**Six-legged walking robot with two arms**

**Who needs it**
- University robotics groups, which order single robots from us to study gaits and two-handed handling.
- They repair the robots themselves, from their own stock of standard hobby servos.

**What it must do**
- Walk on six legs, with steps of at least 50 mm.
- Carry two arms with five driven axes each. Each arm holds 100 g and reaches at least 220 mm from its shoulder.
- Stand over an object 65 mm high.
- Walk for 15 minutes on a charge, under wireless command.

**Limits**
- Stands within a circle of 550 mm, and no higher than 400 mm with its arms folded.
- At most 4.5 kg, so that one person can lift it off the bench.
- Dry indoor use on a laboratory floor.

**Safety and repair**
- One latching stop control, within reach from above, cuts all the drives.
- A loss of power must not damage the robot.
- A worn servo can be changed with hand tools.

**What it must fit**
- Servos with a 40 × 20 mm case and a 25-tooth, 5.9 mm splined shaft.
- The customers' two-cell packs: 7.4 V, 4.6 Ah, 47 × 96 × 25 mm, with an XT60 plug.
- Grippers held by four M2 screws on a 16 mm circle.

**Volume and cost**
- Two robots a year.
- A middle-priced product. Cost matters, but a robot that can be repaired matters more.

**Who makes it**
- Our own small sheet-metal and electronics shop.
- There is no money for moulds or press tools, and one fitter builds the whole robot.

---

I start with the load on one foot, because it sizes most of the legs. My mass budget is 3.9 kg, and the hands hold another 0.2 kg, so the floor carries about 40 N. A six-legged walker stands on three feet while the other three move, which is 13 N a foot if they share equally. With both arms stretched out to one side they don't. I take 19 N, nearly half of the total, as the worst case.

**How many joints a leg needs**

Two joints a leg would save six servos. But four of the legs point 60° away from the sideways direction, so a foot that goes 25 mm forward must also move 22 mm in or out. A rigid leg standing 82 mm out and 198 mm down would then rise or sink by 22 × 82/198 = 9 mm, and the feet would lose the floor. So each leg gets three joints: swing, lift and knee. With five in each arm that makes 28 servos.

The first hip axis could be vertical, which spares the swing servo any share of the weight. But a servo standing in its bracket with its horn is 50 mm tall, and the deck with the arms would have to clear it. Laid on its side, with the shaft pointing radially outward, servo and bracket need 28 mm, and the deck sits on 30 mm spacers. The leg then swings like a pendulum. A foot 30 mm off centre loads the swing servo with 13 × 0.030 = 0.4 N·m, of the 1.0 N·m that I allow for lasting load (half of stall). I accept that.

**The lift joint decides the thigh**

The thigh is 80 mm from lift to knee and droops 37°; the shin is 151 mm from knee to floor and nearly upright. The foot then stands 82 mm outside the lift axis, and 19 N × 0.082 m is 1.56 N·m, or about 1.5 after the leg's own weight. A servo of 2.0 N·m stall is too weak for that. The six lifts get a slower one, 450:1, with 3.2 N·m at stall and 1.6 for lasting load. A thigh of 100 mm would put the foot 98 mm out and ask for 1.8 N·m, so 80 mm it is. To spare the lifts, the robot walks with its feet drawn in by 30 mm: 13 N × 0.052 m is about 0.7 N·m at mid-stride. At one end of a step a corner leg stands 26 mm farther out and needs 1.0 N·m. It reaches out with its arms only when all six feet are down. The controller's program, which isn't in the model yet, must hold it to this: lift no foot while an arm is out, and draw the feet in with the first step.

**One bracket family for 28 servos**

At two robots a year, every extra shape costs a drawing, a jig and a bend set-up. So one cradle holds all the servos. It is 2 mm aluminium 5052, laser-cut and bent, with two ears for the lugs, and its pivot holes are mirrored so that it serves either hand. C-shaped brackets span it, 52 mm inside and 25 mm wide. One cheek is screwed to a bought 23 mm disc horn; the other runs on a flanged 3 × 8 × 4 ball bearing opposite. Horns, cradles and brackets share the grippers' pattern of four M2 screws on 16 mm, so the last horn on each arm takes a gripper directly.

A thigh is a 50 mm and a 30 mm bracket, bolted web to web; an upper arm is two of 50 mm. The fitter tightens them with their edges on a flat plate, so the pivots come out parallel. The bearing seats are reamed to 8.02 mm.

The forearm needs an angle between the elbow cradle and its fork, one of each hand, and is 103 mm long. It folds back over the 100 mm upper arm.

The shin is 4 mm 6061, screwed behind the knee cradle's ears by the servo's own four screws. Its blank is laser-cut, then milled to 2.5 mm beside a 6 mm rib. At 130° of knee bend its inner edge passes the thigh's web by 0.4 mm, so that is the knee's limit. Bending tolerance can use up this gap, so the limit must be confirmed on the first leg built. A sintered nylon foot with a 1 mm rubber sole is bonded to its tip.

**Where there is no second bearing**

Swing, arm base and wrist roll hang on the servo's shaft alone. At the hips a fork to a second bearing has no room between the discs, the arms' base servos stand on their tails, and the wrist roll carries only a gripper. The worst is the swing: 19 N acts about 104 mm beyond the spline, 2.0 N·m of tilt. The spline is 5.4 mm at its root with a 3 mm screw hole, a section modulus of 14 mm³, so the steel sees about 140 MPa. The servo's bearings may see 220 N or more, by my estimate near their static rating. A printed nylon shoe round the tail of each swing and base servo keeps this moment off the cradle's ears. The shafts and horns remain wearing parts.

**The arms**

With an arm level and straight, the shoulder carries the elbow servo at 0.11 m, two hand servos at 0.22 m and 100 g at 0.25 m: 9.81 × (0.055 × 0.11 + 0.11 × 0.22 + 0.1 × 0.25) = 0.54 N·m. Brackets bring it to about 0.7, so the shoulder gets a 2.0 N·m servo. The elbow carries 9.81 × (0.11 × 0.12 + 0.1 × 0.15) = 0.28 N·m, about 0.4 with brackets, and the other arm joints less, so they manage with 1.0 N·m ones.

**Two discs**

The base disc is 254 mm across. That just carries the swing cradles' outer corners, and leaves 8.5 mm to the hips for the leads. Aluminium of 2 mm would weigh about the same, but it is too thin for 4 mm threaded inserts and would put bare metal 6 mm from the boards. I use 5 mm acrylic, laser-cut, with the fine holes drilled in a jig.

The deck is 211 mm across and set 25 mm off centre toward the arms. Each arm's axis then has at least 28 mm of deck beyond it; a concentric deck would leave 19 mm.

**Power, leads and falling asleep**

The battery hangs under the disc with the power board, two 6 V regulators and two driver boards, no lower than 37 mm. Each driver feeds three legs and one arm. Its servos draw 3 × 2.2 + 7 × 1.8 + 4 × 0.9 = 22.8 A at stall, within the regulator's 25 A peak. The regulators stand off the acrylic by 10 mm, because they get warm. The stop button on the deck breaks the supply of both drive relays' coils.

Servos have no brakes, so without power the robot sinks. Four posts with rubber buffers, 106 mm long with their washers, catch it after 71 mm. In the drawn-in stance the knees are then bent 118°, short of their stops, and the lowest leads under the disc are still 69 mm off the floor. With posts 5 mm shorter they would be at 64 mm, and an object 65 mm high under the robot would touch them.

The servos' own leads run beside the brackets and through no closed hole, so once its cable ties are cut a servo comes off with its plug on.

**Assembly and service**

The disc gets its inserts and posts first, then one leg after another: swing servo, hip, thigh and lower leg, the last two built aside and slid in. Boards and supply follow. The deck is fitted out on the bench and goes on as one piece, then the arms, and last the plugs from below. Lift and knee servos are changed with the deck on. For a swing servo that the deck covers, I pull the arms' ten plugs and the stop button's from below and undo six screws; deck and arms lift off together.

**Check against the brief**

- Step of 50 mm: met, 60 mm.
- Five axes an arm, 220 mm reach: met, 249 mm to the last horn. With 100 g there, gripper included, every arm joint stays under half of its stall torque.
- 100 g held in a gripper: not shown. The buyers must tell us their grippers' mass and drive. Then shoulder and elbow must be summed again, and a driven gripper needs an outlet, as all 28 servo sockets are taken.
- Object 65 mm high: met, 71 mm under the buffers.
- Circle of 550 mm: met, about 480 mm over the feet.
- Height of 400 mm: met, about 354 mm with folded arms.
- Mass of 4.5 kg: 3.9 kg by estimate, to be weighed.
- 15 minutes: to be tested. At an estimated 5.9 A a side and 3.9 W lost in each regulator, the drives take 2 × (5.9 × 6 + 3.9)/7.4 = 10.6 A. With 0.7 A more for the controller and the relays, the pack lasts 24 minutes from full to empty.
- Wireless command: met, by a Bluetooth module.
- Stop control: met, by a button on the deck that drops both drive relays.
- Loss of power: missed. The buffers catch the body, with the lowest leads 4 mm above an object 65 mm high, but nothing catches an outstretched arm. Before release rubber must catch each falling arm, forearm and hand included. Still to be worked out is where each of them strikes, from any pose, and where rubber can stop it clear of the leads and of the joints' working ranges. Drop tests over such an object, with grippers on, must prove both the posts and the rubber.
- Servo change with hand tools: met, with the deck off for some swing servos.
- Servos, battery and gripper pattern: met in size, but missed for the servos' leads. The robot needs leads of 500 or 600 mm, and most standard servos have about 300 mm. Before release it must get plug-in extension leads for them. Still to be worked out is the place of each coupling: tied to the disc or to a single bracket, never across a hinge, and tried over the limb's full range. We must also ask whether customers stock servos of 3.2 N·m stall for the lifts.
- Dry indoor use, no moulds or press tools: met; our pieces are laser-cut, bent, milled, sintered or printed.
- Own shop, one fitter: open. Who mills the shins and makes the nylon pieces must be settled, and the fitter's hours worked out.
- Cost: not costed; parts and hours must be priced before release.

Two weak spots stay. The swing shafts wear, and the lift servos have only some 6% in hand in the worst stance. Both rest on the controller keeping feet and arms drawn in while it walks. Before release the foot loads must be worked out from weighed masses, as 19 N is my assumption, and the swing bearings' load checked against their maker's static rating. A walking test must then show how long shafts and horns last. The model does not have the rubber to catch the arms yet, nor the extension leads for servos with short leads.

design.py (build123d, millimetres) builds the pieces and their assembly, and ends with product, the parts list, where each made piece names the folder of its shop programs. Part 1 of 3:

FILE: design.py
"""Six-legged servo walker with two five-axis arms: 28 hobby servos in bent aluminium brackets on two acrylic discs."""
import math
from collections import defaultdict

from build123d import *


# Standard-size servo, about its output axis; heights count from the middle plane of the joint
SERVO_LENGTH, SERVO_WIDTH = 40, 20
SERVO_OFFSET = 10  # output axis to the middle of the case
SERVO_BOTTOM, SERVO_SHOULDER, SERVO_TOP, SERVO_BOSS = -19, 14, 17, 19
SERVO_SEAMS = (-15, 4)
GEAR_COVER_TO, GEAR_LOBE_AT, GEAR_LOBE_D = 23, 22, 10  # the raised cover of the gears, and its lobe over the motor's pinion
LUG_RIB = (6, 1.2, 3)
LUG_SPAN, LUG_UNDER, LUG_THICK = 54, 8, 2.5
EYELET_HIGH = 1  # the M3 eyelets that come with the servo are drawn as part of its lugs
LUG_HOLES = (48, 10)
LEAD_HEIGHT, LEAD_GROMMET = -16, 3
SPLINE_TEETH, SPLINE_TIP, SPLINE_ROOT, SPLINE_TOP = 25, 5.9, 5.4, 23.5  # 25T servo spline
JOURNAL_D, JOURNAL_DEEP = 8, 9

# Sheet brackets and their hole group
SHEET, BEND_R = 2, 2
GROUP_BORE, GROUP_CIRCLE = 8, 16
M2_CLEAR, M3_CLEAR, M4_CLEAR = 2.2, 3.4, 4.5  # ISO 273; M2 in the fine series, because its screws line the brackets up
M2_WASHER, M3_WASHER, M4_WASHER = (5, 2.2, 0.3), (7, 3.2, 0.5), (12, 4.3, 1)  # ISO 7089, and ISO 7093 for M4: outside, bore, thickness
FORK_INSIDE, FORK_WIDE = 52, 25
LONG_FORK, SHORT_FORK = 50, 30  # pivot to the back of the web
FORK_SIDE_HOLES = (16, 32)
CHEEK_IN = FORK_INSIDE / 2
CHEEK_OUT = CHEEK_IN + SHEET

# Disc horn, sold for the 25T spline and the brackets' hole group
HORN_D, HORN_THICK, HORN_HUB_D, HORN_HUB_END = 23, 3, 9, 19.5
HORN_PILOT_D, HORN_PILOT_HIGH = 7.8, 0.8
HORN_SCREW_HOLE, HORN_EDGE = 3.2, 0.3
SPLINE_GRIP = 0.005  # a side: the horn is a push fit on the whole length of its socket

# Idler pivot: flanged bearing F693 on a self-clinching standoff
BEARING_BORE, BEARING_D, BEARING_WIDE, FLANGE_D, FLANGE_THICK = 3, 8, 4, 9.5, 0.9
BEARING_SEAT, SEAT_LEAD_IN = 8.02, 0.3  # reamed 8 F7, a slip fit; the flange and the pivot screw keep the bearing in
INSERT_D, INSERT_LONG = 4.2, 3

# Cradle: x along the servo, y toward its horn, z up from the back
CRADLE_LONG, AXIS_HIGH = 57, 16
WALL_LONG, WALL_HIGH = 42, 27
WALL_IN = -(CHEEK_OUT + FLANGE_THICK - BEARING_WIDE - INSERT_LONG)
WALL_OUT = WALL_IN - SHEET
EAR_WIDE, EAR_HIGH, EAR_RELIEF = 8, 25.5, 2
WING_FROM, TONGUE_TO = -17, 13
WING_HOLES_Y = (-12, -2)
MIDDLE_GROUP_Y = -12
CRADLE_CORNER = 2.5

# Shoe round the tail of a servo whose shaft carries a whole limb; it takes the limb's moment off the cradle's ears
SHOE_LONG, SHOE_FLOOR, SHOE_LIP, SHOE_DEEP = 36, 2.5, 1.6, 4.4
SHOE_PLAY, SHOE_PEG, SHOE_HEAD_ROOM = 0.3, 1.8, 4.8

# Elbow angle, about the elbow axis
ANGLE_REACH = 53
ANGLE_NOTCH = (29.5, 41, 3)  # from, to and side of the notch that clears the cradle's ear

# Shin, about the knee axis: x outward, y up
SHIN_THICK, SHIN_WEB = 4, 2.5
SHIN_OUTER, SHIN_INNER, SHIN_TOP, SHIN_TAPER_FROM = 12, -13, 18.5, -40
SHIN_RIB, SHIN_WINDOW_PLAY, SHIN_WEB_CORNER = 6, 0.3, 3.5
SHIN_LENGTH = 151  # knee axis to the underside of the sole
FOOT_LONG, FOOT_WIDE, FOOT_HIGH = 14, 6.5, 9
TANG_WIDE, TANG_LONG, TANG_PLAY = 3.6, 7, 0.4
SOLE_THICK, SOLE_INSET = 1, 0.5
FOOT_X = SHIN_OUTER - SHIN_RIB / 2
FOOT_TOP = -(SHIN_LENGTH - SOLE_THICK - FOOT_HIGH)
SHIN_FACE = LUG_UNDER - SHEET  # the shin lies against the inside of the cradle's ears

# Legs: heading, the side to which the swing servo's case points, the side of the lift horn
LEGS = {"right": (0, -1, 1), "rear right": (60, -1, 1), "rear left": (120, 1, 1),
        "left": (180, 1, -1), "front left": (240, 1, -1), "front right": (300, -1, -1)}
HIP_RADIUS = 151.5
SWING_RADIUS = HIP_RADIUS - AXIS_HIGH - CHEEK_IN
THIGH = LONG_FORK + SHORT_FORK
THIGH_DROOP, SHIN_LEAN = 37, 4.5
SWING_RANGE, LIFT_RANGE, KNEE_BEND = 45, 75, 130
HEEL_X = FOOT_X - FOOT_WIDE / 2 + SOLE_INSET
HIP_Z = THIGH * math.sin(math.radians(THIGH_DROOP)) + SHIN_LENGTH * math.cos(math.radians(SHIN_LEAN)) - HEEL_X * math.sin(math.radians(SHIN_LEAN))

# Body
DISC_D, DECK_D, PLATE = 254, 211, 5
DECK_CENTRE = (20, -15)
DECK_GAP = 30  # the spacers' length
DECK_CIRCLE, DECK_SCREW_ANGLES = 119, (15, 105, 150, 195, 285, 330)
BRASS_INSERT = (4, 3, 4)  # M3 heat-set insert: outside, thread, length
SPACER_AF = 6
DISC_TOP = HIP_Z - AXIS_HIGH
DISC_UNDER = DISC_TOP - PLATE
DECK_TOP = DISC_TOP + DECK_GAP + PLATE

# Landing posts: without power the robot sinks 71 onto their rubber buffers. These end 127 below the lift axes;
# wherever in its stride a foot stands, its knee would not be fully bent until 117 or less
POSTS = [(-73, 50), (93, 50), (80, -56), (-60, -56)]
POST_AF, POST_LONG, POST_THREAD = 7, 85, 4
BUFFER_D, BUFFER_HIGH, BUFFER_STUD = 15, 20, 10

# Arms: base axis, heading, the side of the shoulder horn (elbow and wrist have theirs on the other), rise of the upper arm, pitch of the hand
ARMS = {"black": ((73, 41), -10, 1, 2.5, 5), "pale": ((-1, -86), -49, -1, 0, 2)}
UPPER_ARM = 2 * LONG_FORK
FOREARM = ANGLE_REACH + LONG_FORK
ELBOW_ANGLE = 33.5
SHOULDER_RANGE, ELBOW_RANGE, WRIST_RANGE, TURN_RANGE = (0, 150), (0, 180), (0, 180), (-90, 90)

# Boards. The drivers hang face down under the disc, left and right, where fingers reach their sockets; controller and radio lie between the discs
BOARD, BOARD_SPACER, BOARD_HOLE, BOARD_CORNER = 1.6, 6, 3.2, 3
DRIVER_SIZE, DRIVER_SCREWS = (44, 72), (34, 64)
SIDES = {"left": -1, "right": 1}
DRIVERS = {driver: (side * 83, 8) for driver, side in SIDES.items()}
PIN_PITCH, PIN_SIDE, PIN_HOLE = 2.54, 0.64, 1  # servo plug: three contacts at 2.54
SOCKET_ROW, SOCKET_FIRST, SOCKET_STEP, SOCKETS_A_ROW = 14, -24, 5, 7
SOCKET_FLOOR, SOCKET_HIGH, PLUG_SIZE, PLUG_KEY = 2.5, 8.5, (7.9, 2.6, 14), (0.8, 0.7)
DRIVER_TERMINAL_Y, DRIVER_BUS_Y, TERMINAL_PITCH = 29, -31, 5.08
CONTROLLER, CONTROLLER_SIZE, CONTROLLER_SCREWS = (-19, 50), (54, 38), (46, 30)  # its USB socket faces the gap between the rear legs
CONTROLLER_BUSES, CONTROLLER_SUPPLY, CONTROLLER_RADIO = {"left": (-9.5, -14.5), "right": (9.5, -14.5)}, (8.5, 14.5), (-12, 14.5)
SIGNAL_PITCH = 2.5  # JST XH
RADIO, RADIO_SIZE = (24, 10), (21, 32, 2.6)
BOARD_TOP = DISC_TOP + BOARD_SPACER + BOARD

# Supply under the base disc
BATTERY, BATTERY_SIZE = (31.5, -19), (47, 96, 25)  # 2S short hard case
STRAP_WIDE, STRAP_THICK, STRAP_SLOT = 20, 1.2, 4
BALANCE_LEAD_AT, THERMISTOR_AT, THERMISTOR_SIZE = (-23, -21), (-31, -21), (3, 5, 2.5)  # on the pack's left side
# The regulators hang in open air on nylon stand-offs, which keep their heat from the acrylic and its inserts
REGULATORS, REGULATOR_SIZE, REGULATOR_SCREWS = {driver: (side * 28, 72) for driver, side in SIDES.items()}, (36, 50, 24), (44, 24)
FIN_GAPS, FIN_PITCH, FIN_THICK, FIN_HIGH, MOUNT_EAR = 6, 5.8, 1.2, 14, 3
STANDOFF_LONG, STANDOFF_STUD, STANDOFF_TAPPED = 10, 4, 6.5  # the stud ends inside the disc, clear of the swing cradle on top of it
LEAD_SLOTS, SLOT_SIZE = {driver: (side * 48, 40) for driver, side in SIDES.items()}, (18, 8)  # servo plugs and the ribbons' four-pin plugs pass them
# Switches in keyed holes: place, bush, axis to the flat on the bush. The main switch stands at the disc's rear rim;
# the stop button stands on the deck, at its edge, where neither folded arm can swing over it
SWITCHES = {"Main switch": ((0, 112), 6, 2.6), "Stop button": ((-58, 32), 16, 7.2)}
SWITCH_PLAY, TOGGLE_BODY, TOGGLE_BUSH, SWITCH_LUG, LUG_PITCH = 0.15, (13, 8, 10), 9, (2.8, 0.5, 5), 4.7
STOP_HEAD_D, STOP_HIGH, STOP_BUSH, STOP_DEEP = 24, 24, 12, 26

# Power board, face down under the disc; its parts in its own coordinates, y toward the front
POWER, POWER_SIZE, POWER_SCREWS = (-24, -16), (54, 80), (46, 72)
INLET, XT60_PITCH, XT60_HOLE = (0, 24), 7.2, 2.7  # XT60
XT60_BODY, XT60_MOUTH, XT60_WELL = (15.6, 18.3, 8.3), 16.4, (13.6, 8, 6.4)
FUSES, HOLDER_SIZE, HOLDER_PINS, HOLDER_HOLE = {"right": (10, 17), "left": (-10, 17)}, (16, 6.7, 7.4), (9.9, 3.4), 1.8
FUSE_SIZE, FUSE_BLADE, FUSE_PITCH = (11, 3.8, 8.8), (2.8, 0.8, 6.5), 8.1  # ISO 8820-3 miniature blade fuse
CONTACT_GRIP, PIN_PLAY, PIN_LONG = 0.02, 0.1, 3  # how far a spring contact is spread; solder pins in their holes
RELAYS, RELAY_SIZE = {"right": (17, -3.5, 90), "left": (-17, -3.5, -90)}, (30.5, 16, 23)
RELAY_PINS = [(13.8, -6, 1.8), (-13.8, -6, 1.8), (-12, 6, 1.1), (10, 6, 1.1)]  # contacts and coil, with their holes
POWER_TERMINALS = {"right": (13, -33), "left": (-13, -33)}
POWER_PLUGS = {"Main switch": (4.3, -23.7), "Stop button": (-4.3, -23.7), "controller": (0, -34), "balance": (17, 26), "thermistor": (13.5, 34)}

# Leads: flat, three cores. They run beside the brackets and through no closed hole, so a servo comes off with its plug on
SERVO_LEAD, SERVO_LEAD_WIDE = 1.3, 3.6
TIE_BAND, TIE_LOCK, TIED_HIGH = (2.5, 1), (4.5, 4.5, 3.5), 1.4
TIE_AT, TIE_SPAN = (114, 26.5), 8.5  # a leg's leads go round the rim, and this tie holds them under the disc
TIE_IN_HOLE, WING_TIE_ROOM = 1.1, 4  # a bracket's tie passes through a spare hole and round the edge
# Behind each arm, from its base axis: its leads are tied down, and plug into five extension leads that come up through the deck
ARM_LANES, BUNDLE_TIE_X, ARM_SOCKET_X, SOCKET_TIE_X, GROMMET_X = {"black": 22, "pale": 27}, -22, -44, -54, -76
EXTENSION_SIZE, EXTENSION_WELL, ARM_SERVOS = (9.5, 4.2, 18), 8, 5
GROMMET_HOLE, GROMMET_BORE, GROMMET_RIM = 15, 12, 1.2  # an extension's socket passes the bore


def group_holes(turn=0):
    """The four screw holes round a bore."""
    return [(GROUP_CIRCLE / 2 * math.cos(math.radians(turn + 90 * k)), GROUP_CIRCLE / 2 * math.sin(math.radians(turn + 90 * k))) for k in range(4)]


def about(centre, points):
    return [(centre[0] + x, centre[1] + y) for x, y in points]


def spline_outline(play=0.0):
    """The corners of the servo spline's serration."""
    radii = (SPLINE_TIP / 2 + play, SPLINE_ROOT / 2 + play)
    return [(radii[k % 2] * math.cos(math.pi * k / SPLINE_TEETH), radii[k % 2] * math.sin(math.pi * k / SPLINE_TEETH)) for k in range(2 * SPLINE_TEETH)]


OUTPUT_GROUPS = [(side * SERVO_OFFSET, 0) for side in (-1, 1)]
BACK_BORES = OUTPUT_GROUPS + [(0, MIDDLE_GROUP_Y)]
BACK_HOLES = [p for centre in OUTPUT_GROUPS for p in about(centre, group_holes())] + about((0, MIDDLE_GROUP_Y), group_holes(45))
WING_HOLES = [(side * LUG_HOLES[0] / 2, y) for side in (-1, 1) for y in WING_HOLES_Y]
PIVOT_HOLES = [(side * SERVO_OFFSET, AXIS_HIGH) for side in (-1, 1)]
WALL_HOLES = [p for centre in PIVOT_HOLES for p in about(centre, group_holes())]
STAND_HOLES = [(x, AXIS_HIGH + side * GROUP_CIRCLE / 2) for x, _ in PIVOT_HOLES for side in (-1, 1)]
EAR_HOLES = [(side * LUG_HOLES[0] / 2, AXIS_HIGH + up * LUG_HOLES[1] / 2) for side in (-1, 1) for up in (-1, 1)]
LUG_POINTS = [(SERVO_OFFSET + end * LUG_HOLES[0] / 2, side * LUG_HOLES[1] / 2) for end in (-1, 1) for side in (-1, 1)]
SHIN_HOLES = [(y, -x) for x, y in LUG_POINTS]
EAR_X = (CRADLE_LONG - EAR_WIDE) / 2
EAR_BEND_Y = LUG_UNDER - SHEET - BEND_R
WALL_BEND_Y = WALL_IN + BEND_R
TONGUE_LONG = CRADLE_LONG - 2 * (EAR_WIDE + EAR_RELIEF)
DECK_SCREWS = [(DECK_CENTRE[0] + DECK_CIRCLE / 2 * math.cos(math.radians(a)), DECK_CENTRE[1] + DECK_CIRCLE / 2 * math.sin(math.radians(a))) for a in DECK_SCREW_ANGLES]
SOCKETS = [(side * SOCKET_ROW, SOCKET_FIRST + k * SOCKET_STEP) for side in (-1, 1) for k in range(SOCKETS_A_ROW)]


def corners(size):
    return [(x * size[0] / 2, y * size[1] / 2) for x in (-1, 1) for y in (-1, 1)]


def pair(centre, apart):
    return about(centre, [(-apart / 2, 0), (apart / 2, 0)])


CONTROLLER_PLACE = Pos(*CONTROLLER, DISC_TOP + BOARD_SPACER) * Rot(0, 0, -90)
CONTROLLER_BOLTS = about(CONTROLLER, corners(CONTROLLER_SCREWS[::-1]))
DRIVER_BOLTS = [p for centre in DRIVERS.values() for p in about(centre, corners(DRIVER_SCREWS))]
REGULATOR_EARS = [(end * REGULATOR_SCREWS[0] / 2, end * REGULATOR_SCREWS[1] / 2) for end in (-1, 1)]
REGULATOR_BOLTS = [p for centre in REGULATORS.values() for p in about(centre, REGULATOR_EARS)]
POWER_BOLTS = about(POWER, corners(POWER_SCREWS))
INSERTS_BELOW = DRIVER_BOLTS + REGULATOR_BOLTS + POWER_BOLTS
DRIVER_PLACES = {driver: Pos(*centre, DISC_UNDER - BOARD_SPACER) * Rot(0, 180, 0) for driver, centre in DRIVERS.items()}
POWER_PLACE = Pos(*POWER, DISC_UNDER - BOARD_SPACER) * Rot(180, 0, 0)
BATTERY_PLUG = POWER_PLACE * Pos(INLET[0], INLET[1] + XT60_MOUTH, BOARD + XT60_BODY[2] / 2)
BATTERY_SIDE = Pos(BATTERY[0] - BATTERY_SIZE[0] / 2, BATTERY[1], DISC_UNDER)
CHEEK_TIE_SPAN = FORK_WIDE / 2 - TIE_IN_HOLE
WING_TIE_SPAN = (CRADLE_LONG - LUG_HOLES[0]) / 2 - TIE_IN_HOLE + WING_TIE_ROOM
SOCKET_TIE_SPAN = ARM_SERVOS * EXTENSION_SIZE[1]


# ---------------------------------------------------------------- frames of the joints

def frame(origin, x, z):
    return Location(Plane(origin=origin, x_dir=x, z_dir=z))


def point(place, x=0, y=0, z=0):
    return (place * Pos(x, y, z)).position


def way(place, x=0, y=0, z=0):
    return (point(place, x, y, z) - place.position).normalized()


def seat(link, horn, case, back, at=(0, 0, 0)):
    """The places of a servo and its cradle on a link, from the ways in which the horn, the case and the cradle's back point."""
    horn, case, back = Vector(horn), Vector(case), Vector(back)
    return link * frame(at, case, horn), link * frame(Vector(at) + case * SERVO_OFFSET + back * AXIS_HIGH, back.cross(horn), -back)


def leg_root(leg):
    return Rot(0, 0, LEGS[leg][0]) * Pos(0, 0, HIP_Z)


def swing_seat(leg):
    return seat(leg_root(leg), (1, 0, 0), (0, LEGS[leg][1], 0), (0, 0, -1), (SWING_RADIUS, 0, 0))


def arm_root(arm):
    return Pos(*ARMS[arm][0], DECK_TOP - WALL_OUT) * Rot(0, 0, ARMS[arm][1])


def base_seat(arm):
    return seat(arm_root(arm), (0, 0, 1), (-1, 0, 0), (0, -ARMS[arm][2], 0))


def tie_place(leg):
    """Under the disc, at the end of the swing servo where its lead comes out."""
    return leg_root(leg) * Pos(TIE_AT[0], -LEGS[leg][1] * TIE_AT[1], -AXIS_HIGH - PLATE) * Rot(180, 0, 0)


def arm_lane(arm, x):
    """On the top of the deck, on the line along which the arm's leads lie."""
    return arm_root(arm) * Pos(x, ARM_LANES[arm], WALL_OUT)


TIE_HOLES = [tuple(point(tie_place(leg), y=side * TIE_SPAN / 2))[:2] for leg in LEGS for side in (-1, 1)]
SWING_BOLTS = {leg: [tuple(point(swing_seat(leg)[1], x, y))[:2] for x, y in WING_HOLES] for leg in LEGS}
GROMMETS = {arm: tuple(point(arm_lane(arm, GROMMET_X)))[:2] for arm in ARMS}
DECK_TIE_HOLES = [tuple(point(arm_lane(arm, x), y=side * span / 2))[:2] for arm in ARMS
                  for x, span in ((BUNDLE_TIE_X, TIE_SPAN), (SOCKET_TIE_X, SOCKET_TIE_SPAN + TIE_BAND[1])) for side in (-1, 1)]
ARM_BOLTS = {arm: [tuple(point(base_seat(arm)[1], x, WALL_OUT, z))[:2] for x, z in STAND_HOLES] for arm in ARMS}


# ---------------------------------------------------------------- made pieces

STANDING, HANGING = (Align.CENTER, Align.CENTER, Align.MIN), (Align.CENTER, Align.CENTER, Align.MAX)


def bend_section(centre, toward):
    """The section of a square bend about its centre; toward gives the quarter in which it lies."""
    with BuildSketch(mode=Mode.PRIVATE) as section:
        with Locations(centre):
            Circle(BEND_R + SHEET)
            Circle(BEND_R, mode=Mode.SUBTRACT)
            Rectangle(BEND_R + SHEET, BEND_R + SHEET, align=tuple(Align.MIN if t > 0 else Align.MAX for t in toward), mode=Mode.INTERSECT)
    return section.sketch


def cradle_back():
    """The flat back of the cradle between its bends, without holes."""
    with BuildSketch(mode=Mode.PRIVATE) as back:
        with Locations((0, WING_FROM)):
            Rectangle(CRADLE_LONG, EAR_BEND_Y - WING_FROM, align=(Align.CENTER, Align.MIN))
        fillet(back.vertices().group_by(Axis.Y)[0], CRADLE_CORNER)
        with Locations((0, WALL_BEND_Y)):
            Rectangle(WALL_LONG, WING_FROM - WALL_BEND_Y, align=(Align.CENTER, Align.MIN))
            Rectangle(TONGUE_LONG, TONGUE_TO - WALL_BEND_Y, align=(Align.CENTER, Align.MIN))
        fillet(back.vertices().group_by(Axis.Y)[-1], CRADLE_CORNER)
        with Locations(*[(side * (TONGUE_LONG + EAR_RELIEF) / 2, EAR_BEND_Y) for side in (-1, 1)]):
            Circle(EAR_RELIEF / 2, mode=Mode.SUBTRACT)
    return back.sketch


def make_cradle():
    spring_line = SHEET + BEND_R
    with BuildPart() as cradle:
        with BuildSketch():
            add(cradle_back())
            with Locations(*BACK_BORES):
                Circle(GROUP_BORE / 2, mode=Mode.SUBTRACT)
            with Locations(*BACK_HOLES):
                Circle(M2_CLEAR / 2, mode=Mode.SUBTRACT)
            with Locations(*WING_HOLES):
                Circle(M3_CLEAR / 2, mode=Mode.SUBTRACT)
        extrude(amount=SHEET)
        # wall that carries the idler pivot
        with BuildSketch(Plane.YZ):
            add(bend_section((WALL_BEND_Y, spring_line), (-1, -1)))
        extrude(amount=WALL_LONG / 2, both=True)
        with BuildSketch(Plane.XZ.offset(-WALL_IN)) as wall:
            with Locations((0, spring_line)):
                Rectangle(WALL_LONG, WALL_HIGH - spring_line, align=(Align.CENTER, Align.MIN))
            fillet(wall.vertices().group_by(Axis.Y)[-1], CRADLE_CORNER)
            with Locations(*PIVOT_HOLES):
                Circle(INSERT_D / 2, mode=Mode.SUBTRACT)
            with Locations(*WALL_HOLES):
                Circle(M2_CLEAR / 2, mode=Mode.SUBTRACT)
        extrude(amount=SHEET)
        # ears for the servo's lugs
        with BuildSketch(Plane.YZ.offset(-EAR_X), Plane.YZ.offset(EAR_X)):
            add(bend_section((EAR_BEND_Y, spring_line), (1, -1)))
        extrude(amount=EAR_WIDE / 2, both=True)
        with BuildSketch(Plane.XZ.offset(-LUG_UNDER)) as ears:
            with Locations((-EAR_X, spring_line), (EAR_X, spring_line)):
                Rectangle(EAR_WIDE, EAR_HIGH - spring_line, align=(Align.CENTER, Align.MIN))
            fillet(ears.vertices().group_by(Axis.Y)[-1], CRADLE_CORNER)
            with Locations(*EAR_HOLES):
                Circle(M3_CLEAR / 2, mode=Mode.SUBTRACT)
        extrude(amount=SHEET)
    return cradle.part


def make_shoe():
    """It lies in the corner between the cradle's back and wall, with two pegs in the wall's pivot holes."""
    pocket = SERVO_WIDTH + SHOE_PLAY
    with BuildPart() as shoe:
        with BuildSketch(Plane.YZ) as section:
            with Locations((WALL_IN, SHEET)):
                Rectangle(SHOE_FLOOR + SHOE_DEEP, AXIS_HIGH + pocket / 2 + SHOE_LIP - SHEET, align=(Align.MIN, Align.MIN))
            chamfer(section.vertices().group_by(Axis.Y)[0].sort_by(Axis.X)[0], BEND_R)
            with Locations((WALL_IN + SHOE_FLOOR, AXIS_HIGH)):
                Rectangle(SHOE_DEEP, pocket, align=(Align.MIN, Align.CENTER), mode=Mode.SUBTRACT)
            chamfer(section.vertices().group_by(Axis.X)[-1].sort_by(Axis.Y)[1:3], 0.5)
        extrude(amount=SHOE_LONG / 2, both=True)
        with BuildSketch(Plane.XZ.offset(-WALL_IN)):
            with Locations(*STAND_HOLES):
                Circle(SHOE_HEAD_ROOM / 2)
        extrude(amount=-SHOE_FLOOR, mode=Mode.SUBTRACT)
        with BuildSketch(Plane.XZ.offset(-WALL_IN)):
            with Locations(*PIVOT_HOLES):
                Circle((INSERT_D - SHOE_PLAY) / 2)
        extrude(amount=SHOE_PEG)
        chamfer(shoe.edges().group_by(Axis.Y)[0], 0.3)
    return shoe.part


def drilled_tab(length, bore=GROUP_BORE, side_holes=()):
    """A round-ended strip from a hole group at the origin to length along x."""
    with BuildSketch(mode=Mode.PRIVATE) as tab:
        Rectangle(length, FORK_WIDE, align=(Align.MIN, Align.CENTER))
        Circle(FORK_WIDE / 2)
        with Locations((length, 0)):
            Rectangle(FORK_WIDE, FORK_WIDE, align=(Align.MIN, Align.CENTER), mode=Mode.SUBTRACT)
        Circle(bore / 2, mode=Mode.SUBTRACT)
        with Locations(*group_holes()):
            Circle(M2_CLEAR / 2, mode=Mode.SUBTRACT)
        for x in side_holes:
            with Locations((x, 0)):
                Circle(M3_CLEAR / 2, mode=Mode.SUBTRACT)
    return tab.sketch


def c_bracket(reach, side_holes):
    """A fork with its pivot along y and its web at x = reach."""
    bend_x, bend_y = reach - SHEET - BEND_R, CHEEK_IN - BEND_R
    with BuildPart() as bracket:
        with BuildSketch(Plane.XZ.offset(CHEEK_IN), Plane.XZ.offset(-CHEEK_OUT)):
            add(drilled_tab(bend_x, BEARING_SEAT, side_holes))
        extrude(amount=SHEET)
        with BuildSketch():
            for side in (-1, 1):
                add(bend_section((bend_x, side * bend_y), (1, side)))
        extrude(amount=FORK_WIDE / 2, both=True)
        with BuildSketch(Plane.YZ.offset(reach - SHEET)):
            Rectangle(2 * bend_y, FORK_WIDE)
            Circle(GROUP_BORE / 2, mode=Mode.SUBTRACT)
            with Locations(*group_holes()):
                Circle(M2_CLEAR / 2, mode=Mode.SUBTRACT)
        extrude(amount=SHEET)
        # the bearing goes into either cheek, from outside
        seats = bracket.edges().filter_by(GeomType.CIRCLE).filter_by(lambda edge: abs(edge.radius - BEARING_SEAT / 2) < 0.001).sort_by(Axis.Y)
        chamfer([seats[0], seats[-1]], SEAT_LEAD_IN)
    return bracket.part


def make_long_bracket():
    return c_bracket(LONG_FORK, FORK_SIDE_HOLES)


def make_short_bracket():
    return c_bracket(SHORT_FORK, ())


ANGLE_UNDER = SHEET - AXIS_HIGH
ANGLE_BEND = (ANGLE_REACH - SHEET - BEND_R, ANGLE_UNDER + SHEET + BEND_R)


def angle_foot():
    """The leg of the elbow angle that lies in the cradle."""
    with BuildSketch(mode=Mode.PRIVATE) as foot:
        with Locations((2 * SERVO_OFFSET, 0)):
            add(drilled_tab(ANGLE_BEND[0] - 2 * SERVO_OFFSET))
        with Locations((ANGLE_NOTCH[0], ANGLE_NOTCH[2])):
            RectangleRounded(ANGLE_NOTCH[1] - ANGLE_NOTCH[0], FORK_WIDE, 1, align=(Align.MIN, Align.MIN), mode=Mode.SUBTRACT)
    return foot.sketch


def make_elbow_angle():
    with BuildPart() as angle:
        with BuildSketch(Plane.XY.offset(ANGLE_UNDER)):
            add(angle_foot())
        extrude(amount=SHEET)
        with BuildSketch(Plane.XZ):
            add(bend_section(ANGLE_BEND, (1, -1)))
        extrude(amount=FORK_WIDE / 2, both=True)
        with BuildSketch(Plane((ANGLE_REACH - SHEET, 0, 0), x_dir=(0, 0, -1), z_dir=(1, 0, 0))):
            add(drilled_tab(-ANGLE_BEND[1]))
        extrude(amount=SHEET)
    return angle.part


def make_black_elbow_angle():
    with BuildPart() as angle:
        add(make_elbow_angle())
        mirror(about=Plane.XZ, mode=Mode.REPLACE)
    return angle.part


def shin_outline():
    rib = SHIN_OUTER - SHIN_RIB
    window = SERVO_WIDTH / 2 + SHIN_WINDOW_PLAY
    with BuildSketch(mode=Mode.PRIVATE) as outline:
        Polygon((SHIN_INNER, SHIN_TOP), (SHIN_INNER, SHIN_TAPER_FROM), (rib, FOOT_TOP), (SHIN_OUTER, FOOT_TOP), (SHIN_OUTER, SHIN_TOP), align=None)
        fillet(outline.vertices().group_by(Axis.Y)[-1], 4)
        with Locations((FOOT_X, FOOT_TOP)):
            Rectangle(TANG_WIDE, TANG_LONG, align=(Align.CENTER, Align.MAX))
        with Locations((-window, -SERVO_OFFSET)):
            RectangleRounded(2 * SERVO_WIDTH, SERVO_LENGTH + 2 * SHIN_WINDOW_PLAY, 1.5, align=(Align.MIN, Align.CENTER), mode=Mode.SUBTRACT)
    return outline.sketch


def make_shin():
    step = (SHIN_THICK - SHIN_WEB) / 2
    with BuildPart() as shin:
        with BuildSketch():
            add(shin_outline())
            with Locations(*SHIN_HOLES):
                Circle(3 / 2, mode=Mode.SUBTRACT)  # M3
        extrude(amount=SHIN_THICK)
        # the web is thinned on both faces and leaves a rib along the outer edge
        with BuildSketch(Plane.XY, Plane.XY.offset(SHIN_THICK - step)):
            with Locations((SHIN_OUTER - SHIN_RIB, SHIN_TAPER_FROM)):
                RectangleRounded(2 * SERVO_WIDTH, SHIN_LENGTH, SHIN_WEB_CORNER, align=(Align.MAX, Align.MAX))
        extrude(amount=step, mode=Mode.SUBTRACT)
    return shin.part


def make_foot():
    with BuildPart() as foot:
        Box(FOOT_WIDE, FOOT_LONG, FOOT_HIGH, align=HANGING)
        fillet(foot.edges().filter_by(Axis.Z), 0.8)
        Box(TANG_WIDE + TANG_PLAY, SHIN_THICK + TANG_PLAY, TANG_LONG + 0.5, align=HANGING, mode=Mode.SUBTRACT)
        chamfer(foot.faces().sort_by(Axis.Z)[-1].inner_wires()[0].edges(), 0.3)
    return foot.part


def sole_outline():
    with BuildSketch(mode=Mode.PRIVATE) as outline:
        RectangleRounded(FOOT_WIDE - 2 * SOLE_INSET, FOOT_LONG - 2 * SOLE_INSET, 0.6)
    return outline.sketch


def make_sole():
    with BuildPart() as sole:
        extrude(sole_outline(), amount=SOLE_THICK)
    return sole.part


def keyed_round(diameter, flat):
    """A circle with a flat toward -y."""
    with BuildSketch(mode=Mode.PRIVATE) as outline:
        Circle(diameter / 2)
        with Locations((0, -flat)):
            Rectangle(diameter, diameter, align=(Align.CENTER, Align.MAX), mode=Mode.SUBTRACT)
    return outline.sketch


def switch_hole(switch):
    centre, bush, flat = SWITCHES[switch]
    return Pos(*centre) * keyed_round(bush + 2 * SWITCH_PLAY, flat + SWITCH_PLAY)


def disc_outline():
    with BuildSketch(mode=Mode.PRIVATE) as outline:
        Circle(DISC_D / 2)
        with Locations(*DECK_SCREWS, *TIE_HOLES, *[p for bolts in SWING_BOLTS.values() for p in bolts]):
            Circle(M3_CLEAR / 2, mode=Mode.SUBTRACT)
        with Locations(*POSTS):
            Circle(M4_CLEAR / 2, mode=Mode.SUBTRACT)
        add(switch_hole("Main switch"), mode=Mode.SUBTRACT)
        with Locations(*LEAD_SLOTS.values()):
            SlotOverall(*SLOT_SIZE, mode=Mode.SUBTRACT)
        with Locations(*pair(BATTERY, BATTERY_SIZE[0] + STRAP_SLOT)):
            SlotCenterToCenter(STRAP_WIDE + 1, STRAP_SLOT, rotation=90, mode=Mode.SUBTRACT)
    return outline.sketch


def make_disc():
    with BuildPart() as disc:
        extrude(disc_outline(), amount=PLATE)
        with Locations(*CONTROLLER_BOLTS, *INSERTS_BELOW):
            Hole(BRASS_INSERT[0] / 2)
    return disc.part


def deck_outline():
    with BuildSketch(mode=Mode.PRIVATE) as outline:
        with Locations(DECK_CENTRE):
            Circle(DECK_D / 2)
        with Locations(*DECK_SCREWS, *DECK_TIE_HOLES):
            Circle(M3_CLEAR / 2, mode=Mode.SUBTRACT)
        with Locations(*[p for bolts in ARM_BOLTS.values() for p in bolts]):
            Circle(M2_CLEAR / 2, mode=Mode.SUBTRACT)
        with Locations(*GROMMETS.values()):
            Circle(GROMMET_HOLE / 2, mode=Mode.SUBTRACT)
        add(switch_hole("Stop button"), mode=Mode.SUBTRACT)
    return outline.sketch


def make_deck():
    with BuildPart() as deck:
        extrude(deck_outline(), amount=PLATE)
    return deck.part


def bare_board(size, screws, pin_holes=()):
    with BuildPart() as board:
        with BuildSketch():
            RectangleRounded(*size, BOARD_CORNER)
            with Locations(*corners(screws)):
                Circle(BOARD_HOLE / 2, mode=Mode.SUBTRACT)
            for x, y, hole in pin_holes:
                with Locations((x, y)):
                    Circle(hole / 2, mode=Mode.SUBTRACT)
        extrude(amount=BOARD)
    return board.part


def make_driver_board():
    return bare_board(DRIVER_SIZE, DRIVER_SCREWS, [(x + k * PIN_PITCH, y, PIN_HOLE) for x, y in SOCKETS for k in (-1, 0, 1)])


def make_controller_board():
    return bare_board(CONTROLLER_SIZE, CONTROLLER_SCREWS)


def relay_place(x, y, turn):
    return Pos(x, y, BOARD) * Rot(0, 0, turn)


def make_power_board():
    holes = [(x, y, XT60_HOLE) for x, y in pair(INLET, XT60_PITCH)]
    holes += [(x, y, HOLDER_HOLE) for centre in FUSES.values() for x, y in about(centre, corners(HOLDER_PINS))]
    holes += [(*tuple(point(relay_place(*relay), x, y))[:2], hole) for relay in RELAYS.values() for x, y, hole in RELAY_PINS]
    return bare_board(POWER_SIZE, POWER_SCREWS, holes)


# ---------------------------------------------------------------- bought pieces

def make_servo_case():
    with BuildPart() as case:
        with BuildSketch(Plane.XY.offset(SERVO_BOTTOM)):
            with Locations((SERVO_OFFSET, 0)):
                RectangleRounded(SERVO_LENGTH, SERVO_WIDTH, 1.5)
        extrude(amount=SERVO_TOP - SERVO_BOTTOM)
        # the top steps down beyond the cover of the gears
        with BuildSketch(Plane.XY.offset(SERVO_SHOULDER)):
            with Locations((GEAR_COVER_TO, 0)):
                Rectangle(SERVO_LENGTH, SERVO_WIDTH + 2, align=(Align.MIN, Align.CENTER))
            with Locations((GEAR_LOBE_AT, 0)):
                Circle(GEAR_LOBE_D / 2, mode=Mode.SUBTRACT)
        extrude(amount=SERVO_TOP - SERVO_SHOULDER, mode=Mode.SUBTRACT)
        # seams between bottom, middle and top
        with BuildSketch(*[Plane.XY.offset(z) for z in SERVO_SEAMS]):
            with Locations((SERVO_OFFSET, 0)):
                Rectangle(SERVO_LENGTH + 2, SERVO_WIDTH + 2)
                RectangleRounded(SERVO_LENGTH - 0.6, SERVO_WIDTH - 0.6, 1.2, mode=Mode.SUBTRACT)
        extrude(amount=0.4, mode=Mode.SUBTRACT)
        # lugs with their ribs and eyelets
        with BuildSketch(Plane.XY.offset(LUG_UNDER)):
            with Locations((SERVO_OFFSET, 0)):
                RectangleRounded(LUG_SPAN + 0.5, SERVO_WIDTH - 1.5, 2)
        extrude(amount=LUG_THICK)
        with BuildSketch(Plane.XZ):
            with Locations((SERVO_OFFSET, LUG_UNDER + LUG_THICK)):
                foot, top = SERVO_LENGTH / 2 + LUG_RIB[0], SERVO_LENGTH / 2
                Polygon((-foot, 0), (foot, 0), (top, LUG_RIB[2]), (-top, LUG_RIB[2]), align=None)
        extrude(amount=LUG_RIB[1] / 2, both=True)
        with Locations(*[(x, y, LUG_UNDER + LUG_THICK) for x, y in LUG_POINTS]):
            Cylinder(3, EYELET_HIGH, align=STANDING)
            Hole(M3_CLEAR / 2)
        # output boss, lead grommet and the four case screws
        with Locations((0, 0, SERVO_TOP)):
            Cylinder(9, 1, align=STANDING)
            Cylinder(6.5, SERVO_BOSS - SERVO_TOP, align=STANDING)
        with Locations((0, 0, SERVO_BOSS)):
            Hole(JOURNAL_D / 2, JOURNAL_DEEP)
        with Locations((SERVO_OFFSET - SERVO_LENGTH / 2, 0, LEAD_HEIGHT)):
            Box(2 * LEAD_GROMMET, 4.4, 3)
        with Locations((SERVO_OFFSET, 0, SERVO_BOTTOM)):
            with GridLocations(SERVO_LENGTH - 6, SERVO_WIDTH - 6, 2, 2):
                Cylinder(1.8, 1.2, mode=Mode.SUBTRACT)
    return case.part


def make_servo_output():
    with BuildPart() as output:
        with Locations((0, 0, SERVO_BOSS)):
            Cylinder(JOURNAL_D / 2 - 0.02, JOURNAL_DEEP - 0.04, align=HANGING)
        with BuildSketch(Plane.XY.offset(SERVO_BOSS)):
            Polygon(*spline_outline(), align=None)
        extrude(amount=SPLINE_TOP - SERVO_BOSS)
        with Locations((0, 0, SPLINE_TOP)):
            Hole(3 / 2, 7)  # M3
    return output.part


def make_horn():
    under, top, edge = CHEEK_IN - HORN_THICK, CHEEK_IN + HORN_PILOT_HIGH, HORN_EDGE
    with BuildPart() as horn:
        with BuildSketch(Plane.XZ):
            Polygon((SPLINE_ROOT / 2 + 2 * edge, HORN_HUB_END), (HORN_HUB_D / 2 - edge, HORN_HUB_END), (HORN_HUB_D / 2, HORN_HUB_END + edge), (HORN_HUB_D / 2, under),
                    (HORN_D / 2 - edge, under), (HORN_D / 2, under + edge), (HORN_D / 2, CHEEK_IN), (HORN_PILOT_D / 2, CHEEK_IN),
                    (HORN_PILOT_D / 2, top - edge), (HORN_PILOT_D / 2 - edge, top), (HORN_SCREW_HOLE / 2, top),
                    (HORN_SCREW_HOLE / 2, HORN_HUB_END + edge), (SPLINE_ROOT / 2 + edge, HORN_HUB_END + edge), align=None)
        revolve(axis=Axis.Z)
        with BuildSketch(Plane.XY.offset(HORN_HUB_END)):
            Polygon(*spline_outline(-SPLINE_GRIP), align=None)
        extrude(amount=SPLINE_TOP - HORN_HUB_END, mode=Mode.SUBTRACT)
        with Locations(*[(x, y, CHEEK_IN) for x, y in group_holes()]):
            Hole(2 / 2)  # M2
    return horn.part


def make_buffer():
    with BuildPart() as buffer:
        Cylinder(BUFFER_D / 2, BUFFER_HIGH, align=HANGING)
        fillet(buffer.edges().sort_by(Axis.Z)[0], 2)
        Cylinder(POST_THREAD / 2, BUFFER_STUD, align=STANDING)
    return buffer.part


def make_bearing_outer():
    """Its z points outward from the cheek's outer face."""
    with BuildPart() as ring:
        Cylinder(FLANGE_D / 2, FLANGE_THICK, align=STANDING)
        Cylinder(BEARING_D / 2, BEARING_WIDE - FLANGE_THICK, align=HANGING)
        chamfer(ring.edges().sort_by(Axis.Z)[0], 0.15)
        Hole(4.86 / 2)
        with Locations((0, 0, FLANGE_THICK), (0, 0, FLANGE_THICK - BEARING_WIDE)):
            Cylinder(6.8 / 2, 0.6, mode=Mode.SUBTRACT)
    return ring.part


def make_bearing_inner():
    with BuildPart() as ring:
        with Locations((0, 0, FLANGE_THICK)):
            Cylinder(4.8 / 2, BEARING_WIDE, align=HANGING)
        Hole(BEARING_BORE / 2)
    return ring.part


def make_tube(outside, bore, length, align=STANDING):
    with BuildPart() as tube:
        Cylinder(outside / 2, length, align=align)
        Hole(bore / 2)
    return tube.part


def make_button_screw(length, thread=3):
    """ISO 7380 M3 or M4."""
    r, rim, high, key = {3: (1.5, 2.85, 1.65, 2), 4: (2, 3.8, 2.2, 2.5)}[thread]
    with BuildPart() as screw:
        with BuildSketch(Plane.XZ):
            with BuildLine():
                Polyline((0.65 * key, high), (0, high), (0, -length), (r - 0.35, -length), (r, 0.35 - length), (r, 0), (rim, 0), (rim, 0.25))
                RadiusArc((rim, 0.25), (0.65 * key, high), -thread)
            make_face()
        revolve(axis=Axis.Z)
        with BuildSketch(Plane.XY.offset(high)):
            RegularPolygon(key / 2, 6, major_radius=False)
        extrude(amount=-high * 2 / 3, mode=Mode.SUBTRACT)
    return screw.part


def make_pan_screw(length):
    """ISO 7045 M2."""
    with BuildPart() as screw:
        with BuildSketch(Plane.XZ):
            Polygon((0, -length), (0.75, -length), (1, 0.25 - length), (1, 0), (2, 0), (2, 0.9), (1.2, 1.6), (0, 1.6), align=None)
        revolve(axis=Axis.Z)
        with BuildSketch(Plane.XY.offset(1.6)):
            Rectangle(2, 0.5)
            Rectangle(0.5, 2)
        extrude(amount=-0.9, mode=Mode.SUBTRACT)
    return screw.part


def make_nut(thread, across, high):
    """Also a hexagon spacer that is tapped through."""
    with BuildPart() as nut:
        with BuildSketch():
            RegularPolygon(across / 2, 6, major_radius=False)
        extrude(amount=high)
        Hole(thread / 2)
    return nut.part


def make_lock_nut():
    """ISO 10511 M3."""
    with BuildPart() as nut:
        with BuildSketch():
            RegularPolygon(5.5 / 2, 6, major_radius=False)
        extrude(amount=2.4)
        with Locations((0, 0, 2.4)):
            Cone(5.2 / 2, 4.4 / 2, 1.6, align=STANDING)
        Hole(3 / 2)
    return nut.part


def make_tie(span, panel, over):
    """A cable tie drawn tight round a strip of a panel, span wide, and what lies on it."""
    wide, thick = TIE_BAND
    with BuildPart() as tie:
        with BuildSketch(Plane.YZ):
            with Locations((0, (over - panel) / 2)):
                RectangleRounded(span + 2 * thick, panel + over + 2 * thick, thick)
                Rectangle(span, panel + over, mode=Mode.SUBTRACT)
        extrude(amount=wide / 2, both=True)
        with Locations((0, 0, over)):
            Box(*TIE_LOCK, align=STANDING)
    return tie.part


def plug_outline(play):
    """The servo plug with its key rib."""
    with BuildSketch(mode=Mode.PRIVATE) as outline:
        Rectangle(PLUG_SIZE[0] + play, PLUG_SIZE[1] + play)
        with Locations((-PIN_PITCH, PLUG_SIZE[1] / 2)):
            Rectangle(PLUG_KEY[0] + play, 2 * (PLUG_KEY[1] + 2 * play))
    return outline.sketch


def make_servo_socket():
    with BuildPart() as socket:
        Box(PLUG_SIZE[0] + 1.6, PLUG_SIZE[1] + 1.6, SOCKET_HIGH, align=STANDING)
        with BuildSketch(Plane.XY.offset(SOCKET_FLOOR)):
            add(plug_outline(0.1))
        extrude(amount=SOCKET_HIGH, mode=Mode.SUBTRACT)
        with BuildSketch(Plane.XY.offset(-3)):
            with GridLocations(PIN_PITCH, 0, 3, 1):
                Rectangle(PIN_SIDE, PIN_SIDE)
        extrude(amount=SOCKET_HIGH + 2.5)
    return socket.part


def make_extension_socket():
    """Its mouth is at z = 0."""
    with BuildPart() as socket:
        Box(*EXTENSION_SIZE, align=HANGING)
        extrude(plug_outline(0.1), amount=-EXTENSION_WELL, mode=Mode.SUBTRACT)
        with Locations((0, 0, -EXTENSION_WELL)):
            with GridLocations(PIN_PITCH, 0, 3, 1):
                Box(PIN_SIDE, PIN_SIDE, 5.5, align=STANDING)
    return socket.part


def make_servo_plug():
    with BuildPart() as plug:
        extrude(plug_outline(0), amount=PLUG_SIZE[2])
        with GridLocations(PIN_PITCH, 0, 3, 1):
            Box(PIN_SIDE - CONTACT_GRIP, PIN_SIDE - CONTACT_GRIP, 6.5, align=STANDING, mode=Mode.SUBTRACT)
    return plug.part


def make_battery():
    with BuildPart() as battery:
        Box(*BATTERY_SIZE, align=HANGING)
        fillet(battery.edges().filter_by(Axis.Y), 2)
    return battery.part


def make_strap():
    """A loop round the battery and the strip of the disc between its two slots."""
    inside = (BATTERY_SIZE[0], BATTERY_SIZE[2] + PLATE)
    with BuildPart() as strap:
        with BuildSketch(Plane.XZ):
            with Locations((0, (PLATE - BATTERY_SIZE[2]) / 2)):
                RectangleRounded(inside[0] + 2 * STRAP_THICK, inside[1] + 2 * STRAP_THICK, STRAP_THICK + 0.5)
                Rectangle(*inside, mode=Mode.SUBTRACT)
        extrude(amount=STRAP_WIDE / 2, both=True)
    return strap.part


def make_regulator():
    with BuildPart() as regulator:
        Box(*REGULATOR_SIZE, align=HANGING)
        with Locations((0, 0, -REGULATOR_SIZE[2])):
            with GridLocations(FIN_PITCH, 0, FIN_GAPS, 1):
                Box(FIN_PITCH - FIN_THICK, REGULATOR_SIZE[1], FIN_HIGH, align=STANDING, mode=Mode.SUBTRACT)
        with BuildSketch():
            with Locations(*[(x / 2, y) for x, y in REGULATOR_EARS]):
                SlotCenterToCenter(REGULATOR_SCREWS[0] / 2, 8)
            with Locations(*REGULATOR_EARS):
                Circle(M3_CLEAR / 2, mode=Mode.SUBTRACT)
        extrude(amount=-MOUNT_EAR)
    return regulator.part


def make_standoff():
    """M3, with its stud below z = 0."""
    with BuildPart() as standoff:
        with BuildSketch():
            RegularPolygon(5.5 / 2, 6, major_radius=False)
        extrude(amount=STANDOFF_LONG)
        with Locations((0, 0, STANDOFF_LONG)):
            Hole(3 / 2, STANDOFF_TAPPED)
        Cylinder(3 / 2, STANDOFF_STUD, align=HANGING)
    return standoff.part


def solder_pins(pins):
    with BuildPart(mode=Mode.PRIVATE) as legs:
        for x, y, hole in pins:
            with Locations((x, y)):
                Cylinder((hole - PIN_PLAY) / 2, PIN_LONG, align=HANGING)
    return legs.part


def make_inlet():
    """It lies on the board, about the middle of its solder pins, with its mouth toward +y."""
    with BuildPart() as inlet:
        with Locations((0, XT60_MOUTH, XT60_BODY[2] / 2)):
            Box(*XT60_BODY, align=(Align.CENTER, Align.MAX, Align.CENTER))
            Box(*XT60_WELL, align=(Align.CENTER, Align.MAX, Align.CENTER), mode=Mode.SUBTRACT)
        with BuildSketch(Plane.XZ.offset(1 - XT60_MOUTH)):
            with Locations(*pair((0, XT60_BODY[2] / 2), XT60_PITCH)):
                Circle(3.5 / 2)
        extrude(amount=XT60_WELL[1])
        add(solder_pins([(x, y, XT60_HOLE) for x, y in pair((0, 0), XT60_PITCH)]))
    return inlet.part


def make_battery_plug():
    """About the middle of the inlet's mouth."""
    nose = [size - 0.2 for size in XT60_WELL]
    with BuildPart() as plug:
        Box(XT60_BODY[0], XT60_WELL[1], 8, align=(Align.CENTER, Align.MIN, Align.CENTER))
        Box(*nose, align=(Align.CENTER, Align.MAX, Align.CENTER))
        with BuildSketch(Plane.XZ):
            with Locations(*pair((0, 0), XT60_PITCH)):
                Circle(3.5 / 2)
        extrude(amount=XT60_WELL[1], mode=Mode.SUBTRACT)
    return plug.part


def make_fuse_holder():
    with BuildPart() as holder:
        Box(*HOLDER_SIZE, align=STANDING)
        with Locations(*[(x, y, HOLDER_SIZE[2]) for x, y in pair((0, 0), FUSE_PITCH)]):
            Box(FUSE_BLADE[0] + 0.2, FUSE_BLADE[1] - CONTACT_GRIP, FUSE_BLADE[2] + 0.2, align=HANGING, mode=Mode.SUBTRACT)
        add(solder_pins([(x, y, HOLDER_HOLE) for x, y in corners(HOLDER_PINS)]))
    return holder.part


def make_fuse():
    with BuildPart() as fuse:
        Box(*FUSE_SIZE, align=STANDING)
        with Locations(*pair((0, 0), FUSE_PITCH)):
            Box(*FUSE_BLADE, align=HANGING)
    return fuse.part


def make_relay():
    with BuildPart() as relay:
        Box(*RELAY_SIZE, align=STANDING)
        add(solder_pins(RELAY_PINS))
    return relay.part


def make_radio():
    """A module with its antenna at the front and a header at the back."""
    with BuildPart() as radio:
        Box(*RADIO_SIZE, align=STANDING)
        with Locations((0, RADIO_SIZE[1] / 2, RADIO_SIZE[2])):
            Box(4 * PIN_PITCH, 8, PIN_PITCH, align=(Align.CENTER, Align.MAX, Align.MIN))
    return radio.part


def make_thermistor():
    with BuildPart() as bead:
        Box(*THERMISTOR_SIZE, align=(Align.MAX, Align.CENTER, Align.CENTER))
    return bead.part


def make_main_switch():
    """It comes through the disc from below."""
    _, bush, flat = SWITCHES["Main switch"]
    with BuildPart() as switch:
        Box(*TOGGLE_BODY, align=HANGING)
        extrude(keyed_round(bush, flat), amount=TOGGLE_BUSH)
        with Locations(Pos(0, 0, TOGGLE_BUSH - 2) * Rot(0, 8, 0)):
            Cone(1.1, 1.4, 11, align=STANDING)
        with Locations(*[(x, y, -TOGGLE_BODY[2]) for x, y in pair((0, 0), LUG_PITCH)]):
            Box(*SWITCH_LUG, align=HANGING)
    return switch.part

def make_stop_button():
    """A latching mushroom head; it goes into the deck from above."""
    _, bush, flat = SWITCHES["Stop button"]
    with BuildPart() as button:
        with Locations((0, 0, STOP_HIGH)):
            Cylinder(STOP_HEAD_D / 2, 9, align=HANGING)
        fillet(button.edges().sort_by(Axis.Z)[-1], 4)
        Cylinder(6, STOP_HIGH - 1, align=STANDING)
        Cylinder(bush / 2 + 1.5, 7, align=STANDING)
        extrude(keyed_round(bush, flat), amount=-STOP_BUSH)
        Cylinder(flat - 0.2, STOP_DEEP, align=HANGING)
        with Locations(*[(x, y, -STOP_DEEP) for x, y in pair((0, 0), LUG_PITCH)]):
            Box(*SWITCH_LUG, align=HANGING)
    return button.part


def make_grommet(hole, bore, panel):
    with BuildPart() as grommet:
        Cylinder(hole / 2, panel, align=HANGING)
        with Locations((0, 0, GROMMET_RIM / 2), (0, 0, -panel - GROMMET_RIM / 2)):
            Cylinder(hole / 2 + GROMMET_RIM, GROMMET_RIM)
        Hole(bore / 2)
    return grommet.part


# ---------------------------------------------------------------- where each copy goes, and in which order

places, bodies, extensions = defaultdict(list), defaultdict(list, body=[]), defaultdict(list)
joins, joints, drives, tools, cables, order = [], [], [], [], [], []
FLIP = Rot(180, 0, 0)
UP = Vector(0, 0, 1)


def copy_of(piece, place, body):
    places[piece].append(place)
    bodies[body].append(name := f"{piece}-{len(places[piece])}")
    return name


def put(steps, names, side=UP, travel=40):
    steps.append({"put": names, "from": side, "travel": travel})


def fit(steps, piece, spots, body, travel=15):
    """Copies that go in along their own axis, all in one step."""
    names = [copy_of(piece, spot, body) for spot in spots]
    put(steps, names, way(spots[0], z=1), travel)
    return names


def bolt(steps, screw, nut, heads, grip, body):
    fit(steps, screw, heads, body)
    fit(steps, nut, [head * Pos(0, 0, -grip) * FLIP for head in heads], body, 8)


def washers(steps, faces, size, piece):
    """Washers spread the load on the acrylic. Gives the faces on which heads or nuts then bear."""
    fit(steps, piece, faces, "body", 5)
    return [face * Pos(0, 0, size[2]) for face in faces]


def bolt_group(steps, face, body):
    """Four M2 bolts through two sheets that meet in the plane of face."""
    bolt(steps, "Bracket screw", "Bracket nut", [face * Pos(x, y, SHEET) for x, y in group_holes()], 2 * SHEET, body)


def tie(piece, place, body, *held, steps=order):
    steps.append({"put": [band := copy_of(piece, place, body)], "in_place": "tied"})
    joins.extend([band, copy, "tie"] for copy in held)


def cheek_tie_place(pivot, side, up):
    """On the inside of a long bracket's cheek, from its outer side hole round the edge. The horn's side is clear of the servo all round."""
    return pivot * frame((FORK_SIDE_HOLES[1], side * CHEEK_IN, up * (TIE_IN_HOLE + CHEEK_TIE_SPAN / 2)), (1, 0, 0), (0, -side, 0))


def wing_tie_place(servo, cradle):
    """On a cradle's back, from a wing hole round the end at which the lead comes out."""
    beyond = LUG_HOLES[0] / 2 + TIE_IN_HOLE + WING_TIE_SPAN / 2
    return frame(point(cradle, 0, WING_HOLES_Y[1], SHEET) - way(servo, x=1) * beyond, way(servo, z=1), way(cradle, z=1))


def press_insert(steps, servo, cradle, body):
    insert = copy_of("Pivot insert", servo * Pos(0, 0, WALL_IN) * FLIP, body)
    put(steps, [insert], way(servo, z=1), 10)
    joins.append([insert, cradle, "press"])
    return insert


def lug_screws(servo):
    return [servo * Pos(x, y, LUG_UNDER + LUG_THICK + EYELET_HIGH) for x, y in LUG_POINTS]


def mount_servo(steps, kind, servo, cradle, horn_place, body, driven, nuts="behind", horn="Horn", shoe=False):
    """A servo goes into its cradle sideways and takes its horn. Gives the case, the output and the horn."""
    case, output = copy_of(f"{kind} case", servo, body), copy_of(f"{kind} output", horn_place, driven)
    if shoe:
        steps.append({"put": [copy_of("Servo shoe", cradle, body)], "path": [way(servo, z=1) * (SHOE_PEG + 2), way(cradle, z=1) * 30]})
        steps.append({"put": [case, output], "path": [way(servo, z=1) * SHOE_DEEP, way(cradle, z=1) * 30]})
    else:
        put(steps, [case, output], way(cradle, z=1), 30)
    if nuts:
        other_side = Pos(0, 0, -EYELET_HIGH - LUG_THICK - SHEET) * FLIP * Rot(0, 0, 30)
        heads = sorted(lug_screws(servo), key=lambda head: head.position.dot(way(cradle, z=1)))
        if nuts == "in front":
            heads = [head * other_side for head in heads]
        for row in (heads[:2], heads[2:]):  # the row next to the back first, while a spanner still reaches it
            fit(steps, "Screw", row, body)
            steps.append({"put": [copy_of("Lock nut", head * other_side, body) for head in row], "path": [way(row[0], z=-1) * 6, way(cradle, z=1) * 30]})
    disc = fit(steps, horn, [horn_place], driven, 8)[0]
    joins.append([disc, output, "press"])
    return case, output, disc


def lock_horn(steps, horn_place, body):
    fit(steps, "Short screw", [horn_place * Pos(0, 0, CHEEK_IN + HORN_PILOT_HIGH)], body)


def screw_to_horn(steps, horn_place, body):
    fit(steps, "Horn screw", [horn_place * Pos(x, y, CHEEK_OUT) for x, y in group_holes()], body)


def close_fork(steps, horn_place, fork_body, servo_body):
    """One cheek is screwed to the horn; the bearing slips into the other, and is screwed to the cradle's wall."""
    screw_to_horn(steps, horn_place, fork_body)
    lock_horn(steps, horn_place, fork_body)
    cheek = horn_place * Pos(0, 0, -CHEEK_OUT) * FLIP
    outer, inner = copy_of("Bearing outer ring", cheek, fork_body), copy_of("Bearing inner ring", cheek, servo_body)
    put(steps, [outer, inner], way(cheek, z=1), 8)
    fit(steps, "Short screw", [cheek * Pos(0, 0, FLANGE_THICK)], servo_body)


def slide_on(steps, group, group_steps, lift, away):
    """A link built aside slides into its joint, and drops over the horn's pilot."""
    steps.append({"group": group, "steps": group_steps})
    steps.append({"put": [f"@{group}"], "path": [lift * (HORN_PILOT_HIGH + 0.15), away * 60]})


def twin_fork(link, near, far, near_reach, length, body):
    """Two C brackets web to web. Both lie with their edges on a flat plate while the bolts are tightened, so their pivots come out parallel."""
    steps = []
    first, second = copy_of(near, link, body), copy_of(far, link * Pos(length, 0, 0) * Rot(0, 0, 180), body)
    put(steps, [first])
    put(steps, [second], way(link, x=1))
    bolt_group(steps, link * frame((near_reach, 0, 0), (0, 1, 0), (1, 0, 0)), body)
    return steps, first, second


# For lasting load a servo is rated at half of its stall torque
SERVOS = {"Lift servo": {"rated": 1.6, "peak": 3.2, "speed": 200}, "Strong servo": {"rated": 1.0, "peak": 2.0, "speed": 300},
          "Light servo": {"rated": 0.5, "peak": 1.0, "speed": 300}}


def axis(name, on, moves, servo, direction, limits, unit, **more):
    joints.append({"name": name, "type": "hinge", "on": on, "moves": moves, "at": servo.position, "axis": direction, "range": list(limits), **more})
    drives.append({"joint": name, "by": list(unit[:2]), **SERVOS[unit[0].rpartition(" ")[0]], "brake": False})


def leg_links(leg):
    hip = leg_root(leg) * Pos(HIP_RADIUS, 0, 0)
    thigh = hip * Rot(0, THIGH_DROOP, 0)
    return hip, thigh, thigh * Pos(THIGH, 0, 0) * Rot(0, -THIGH_DROOP - SHIN_LEAN, 0)
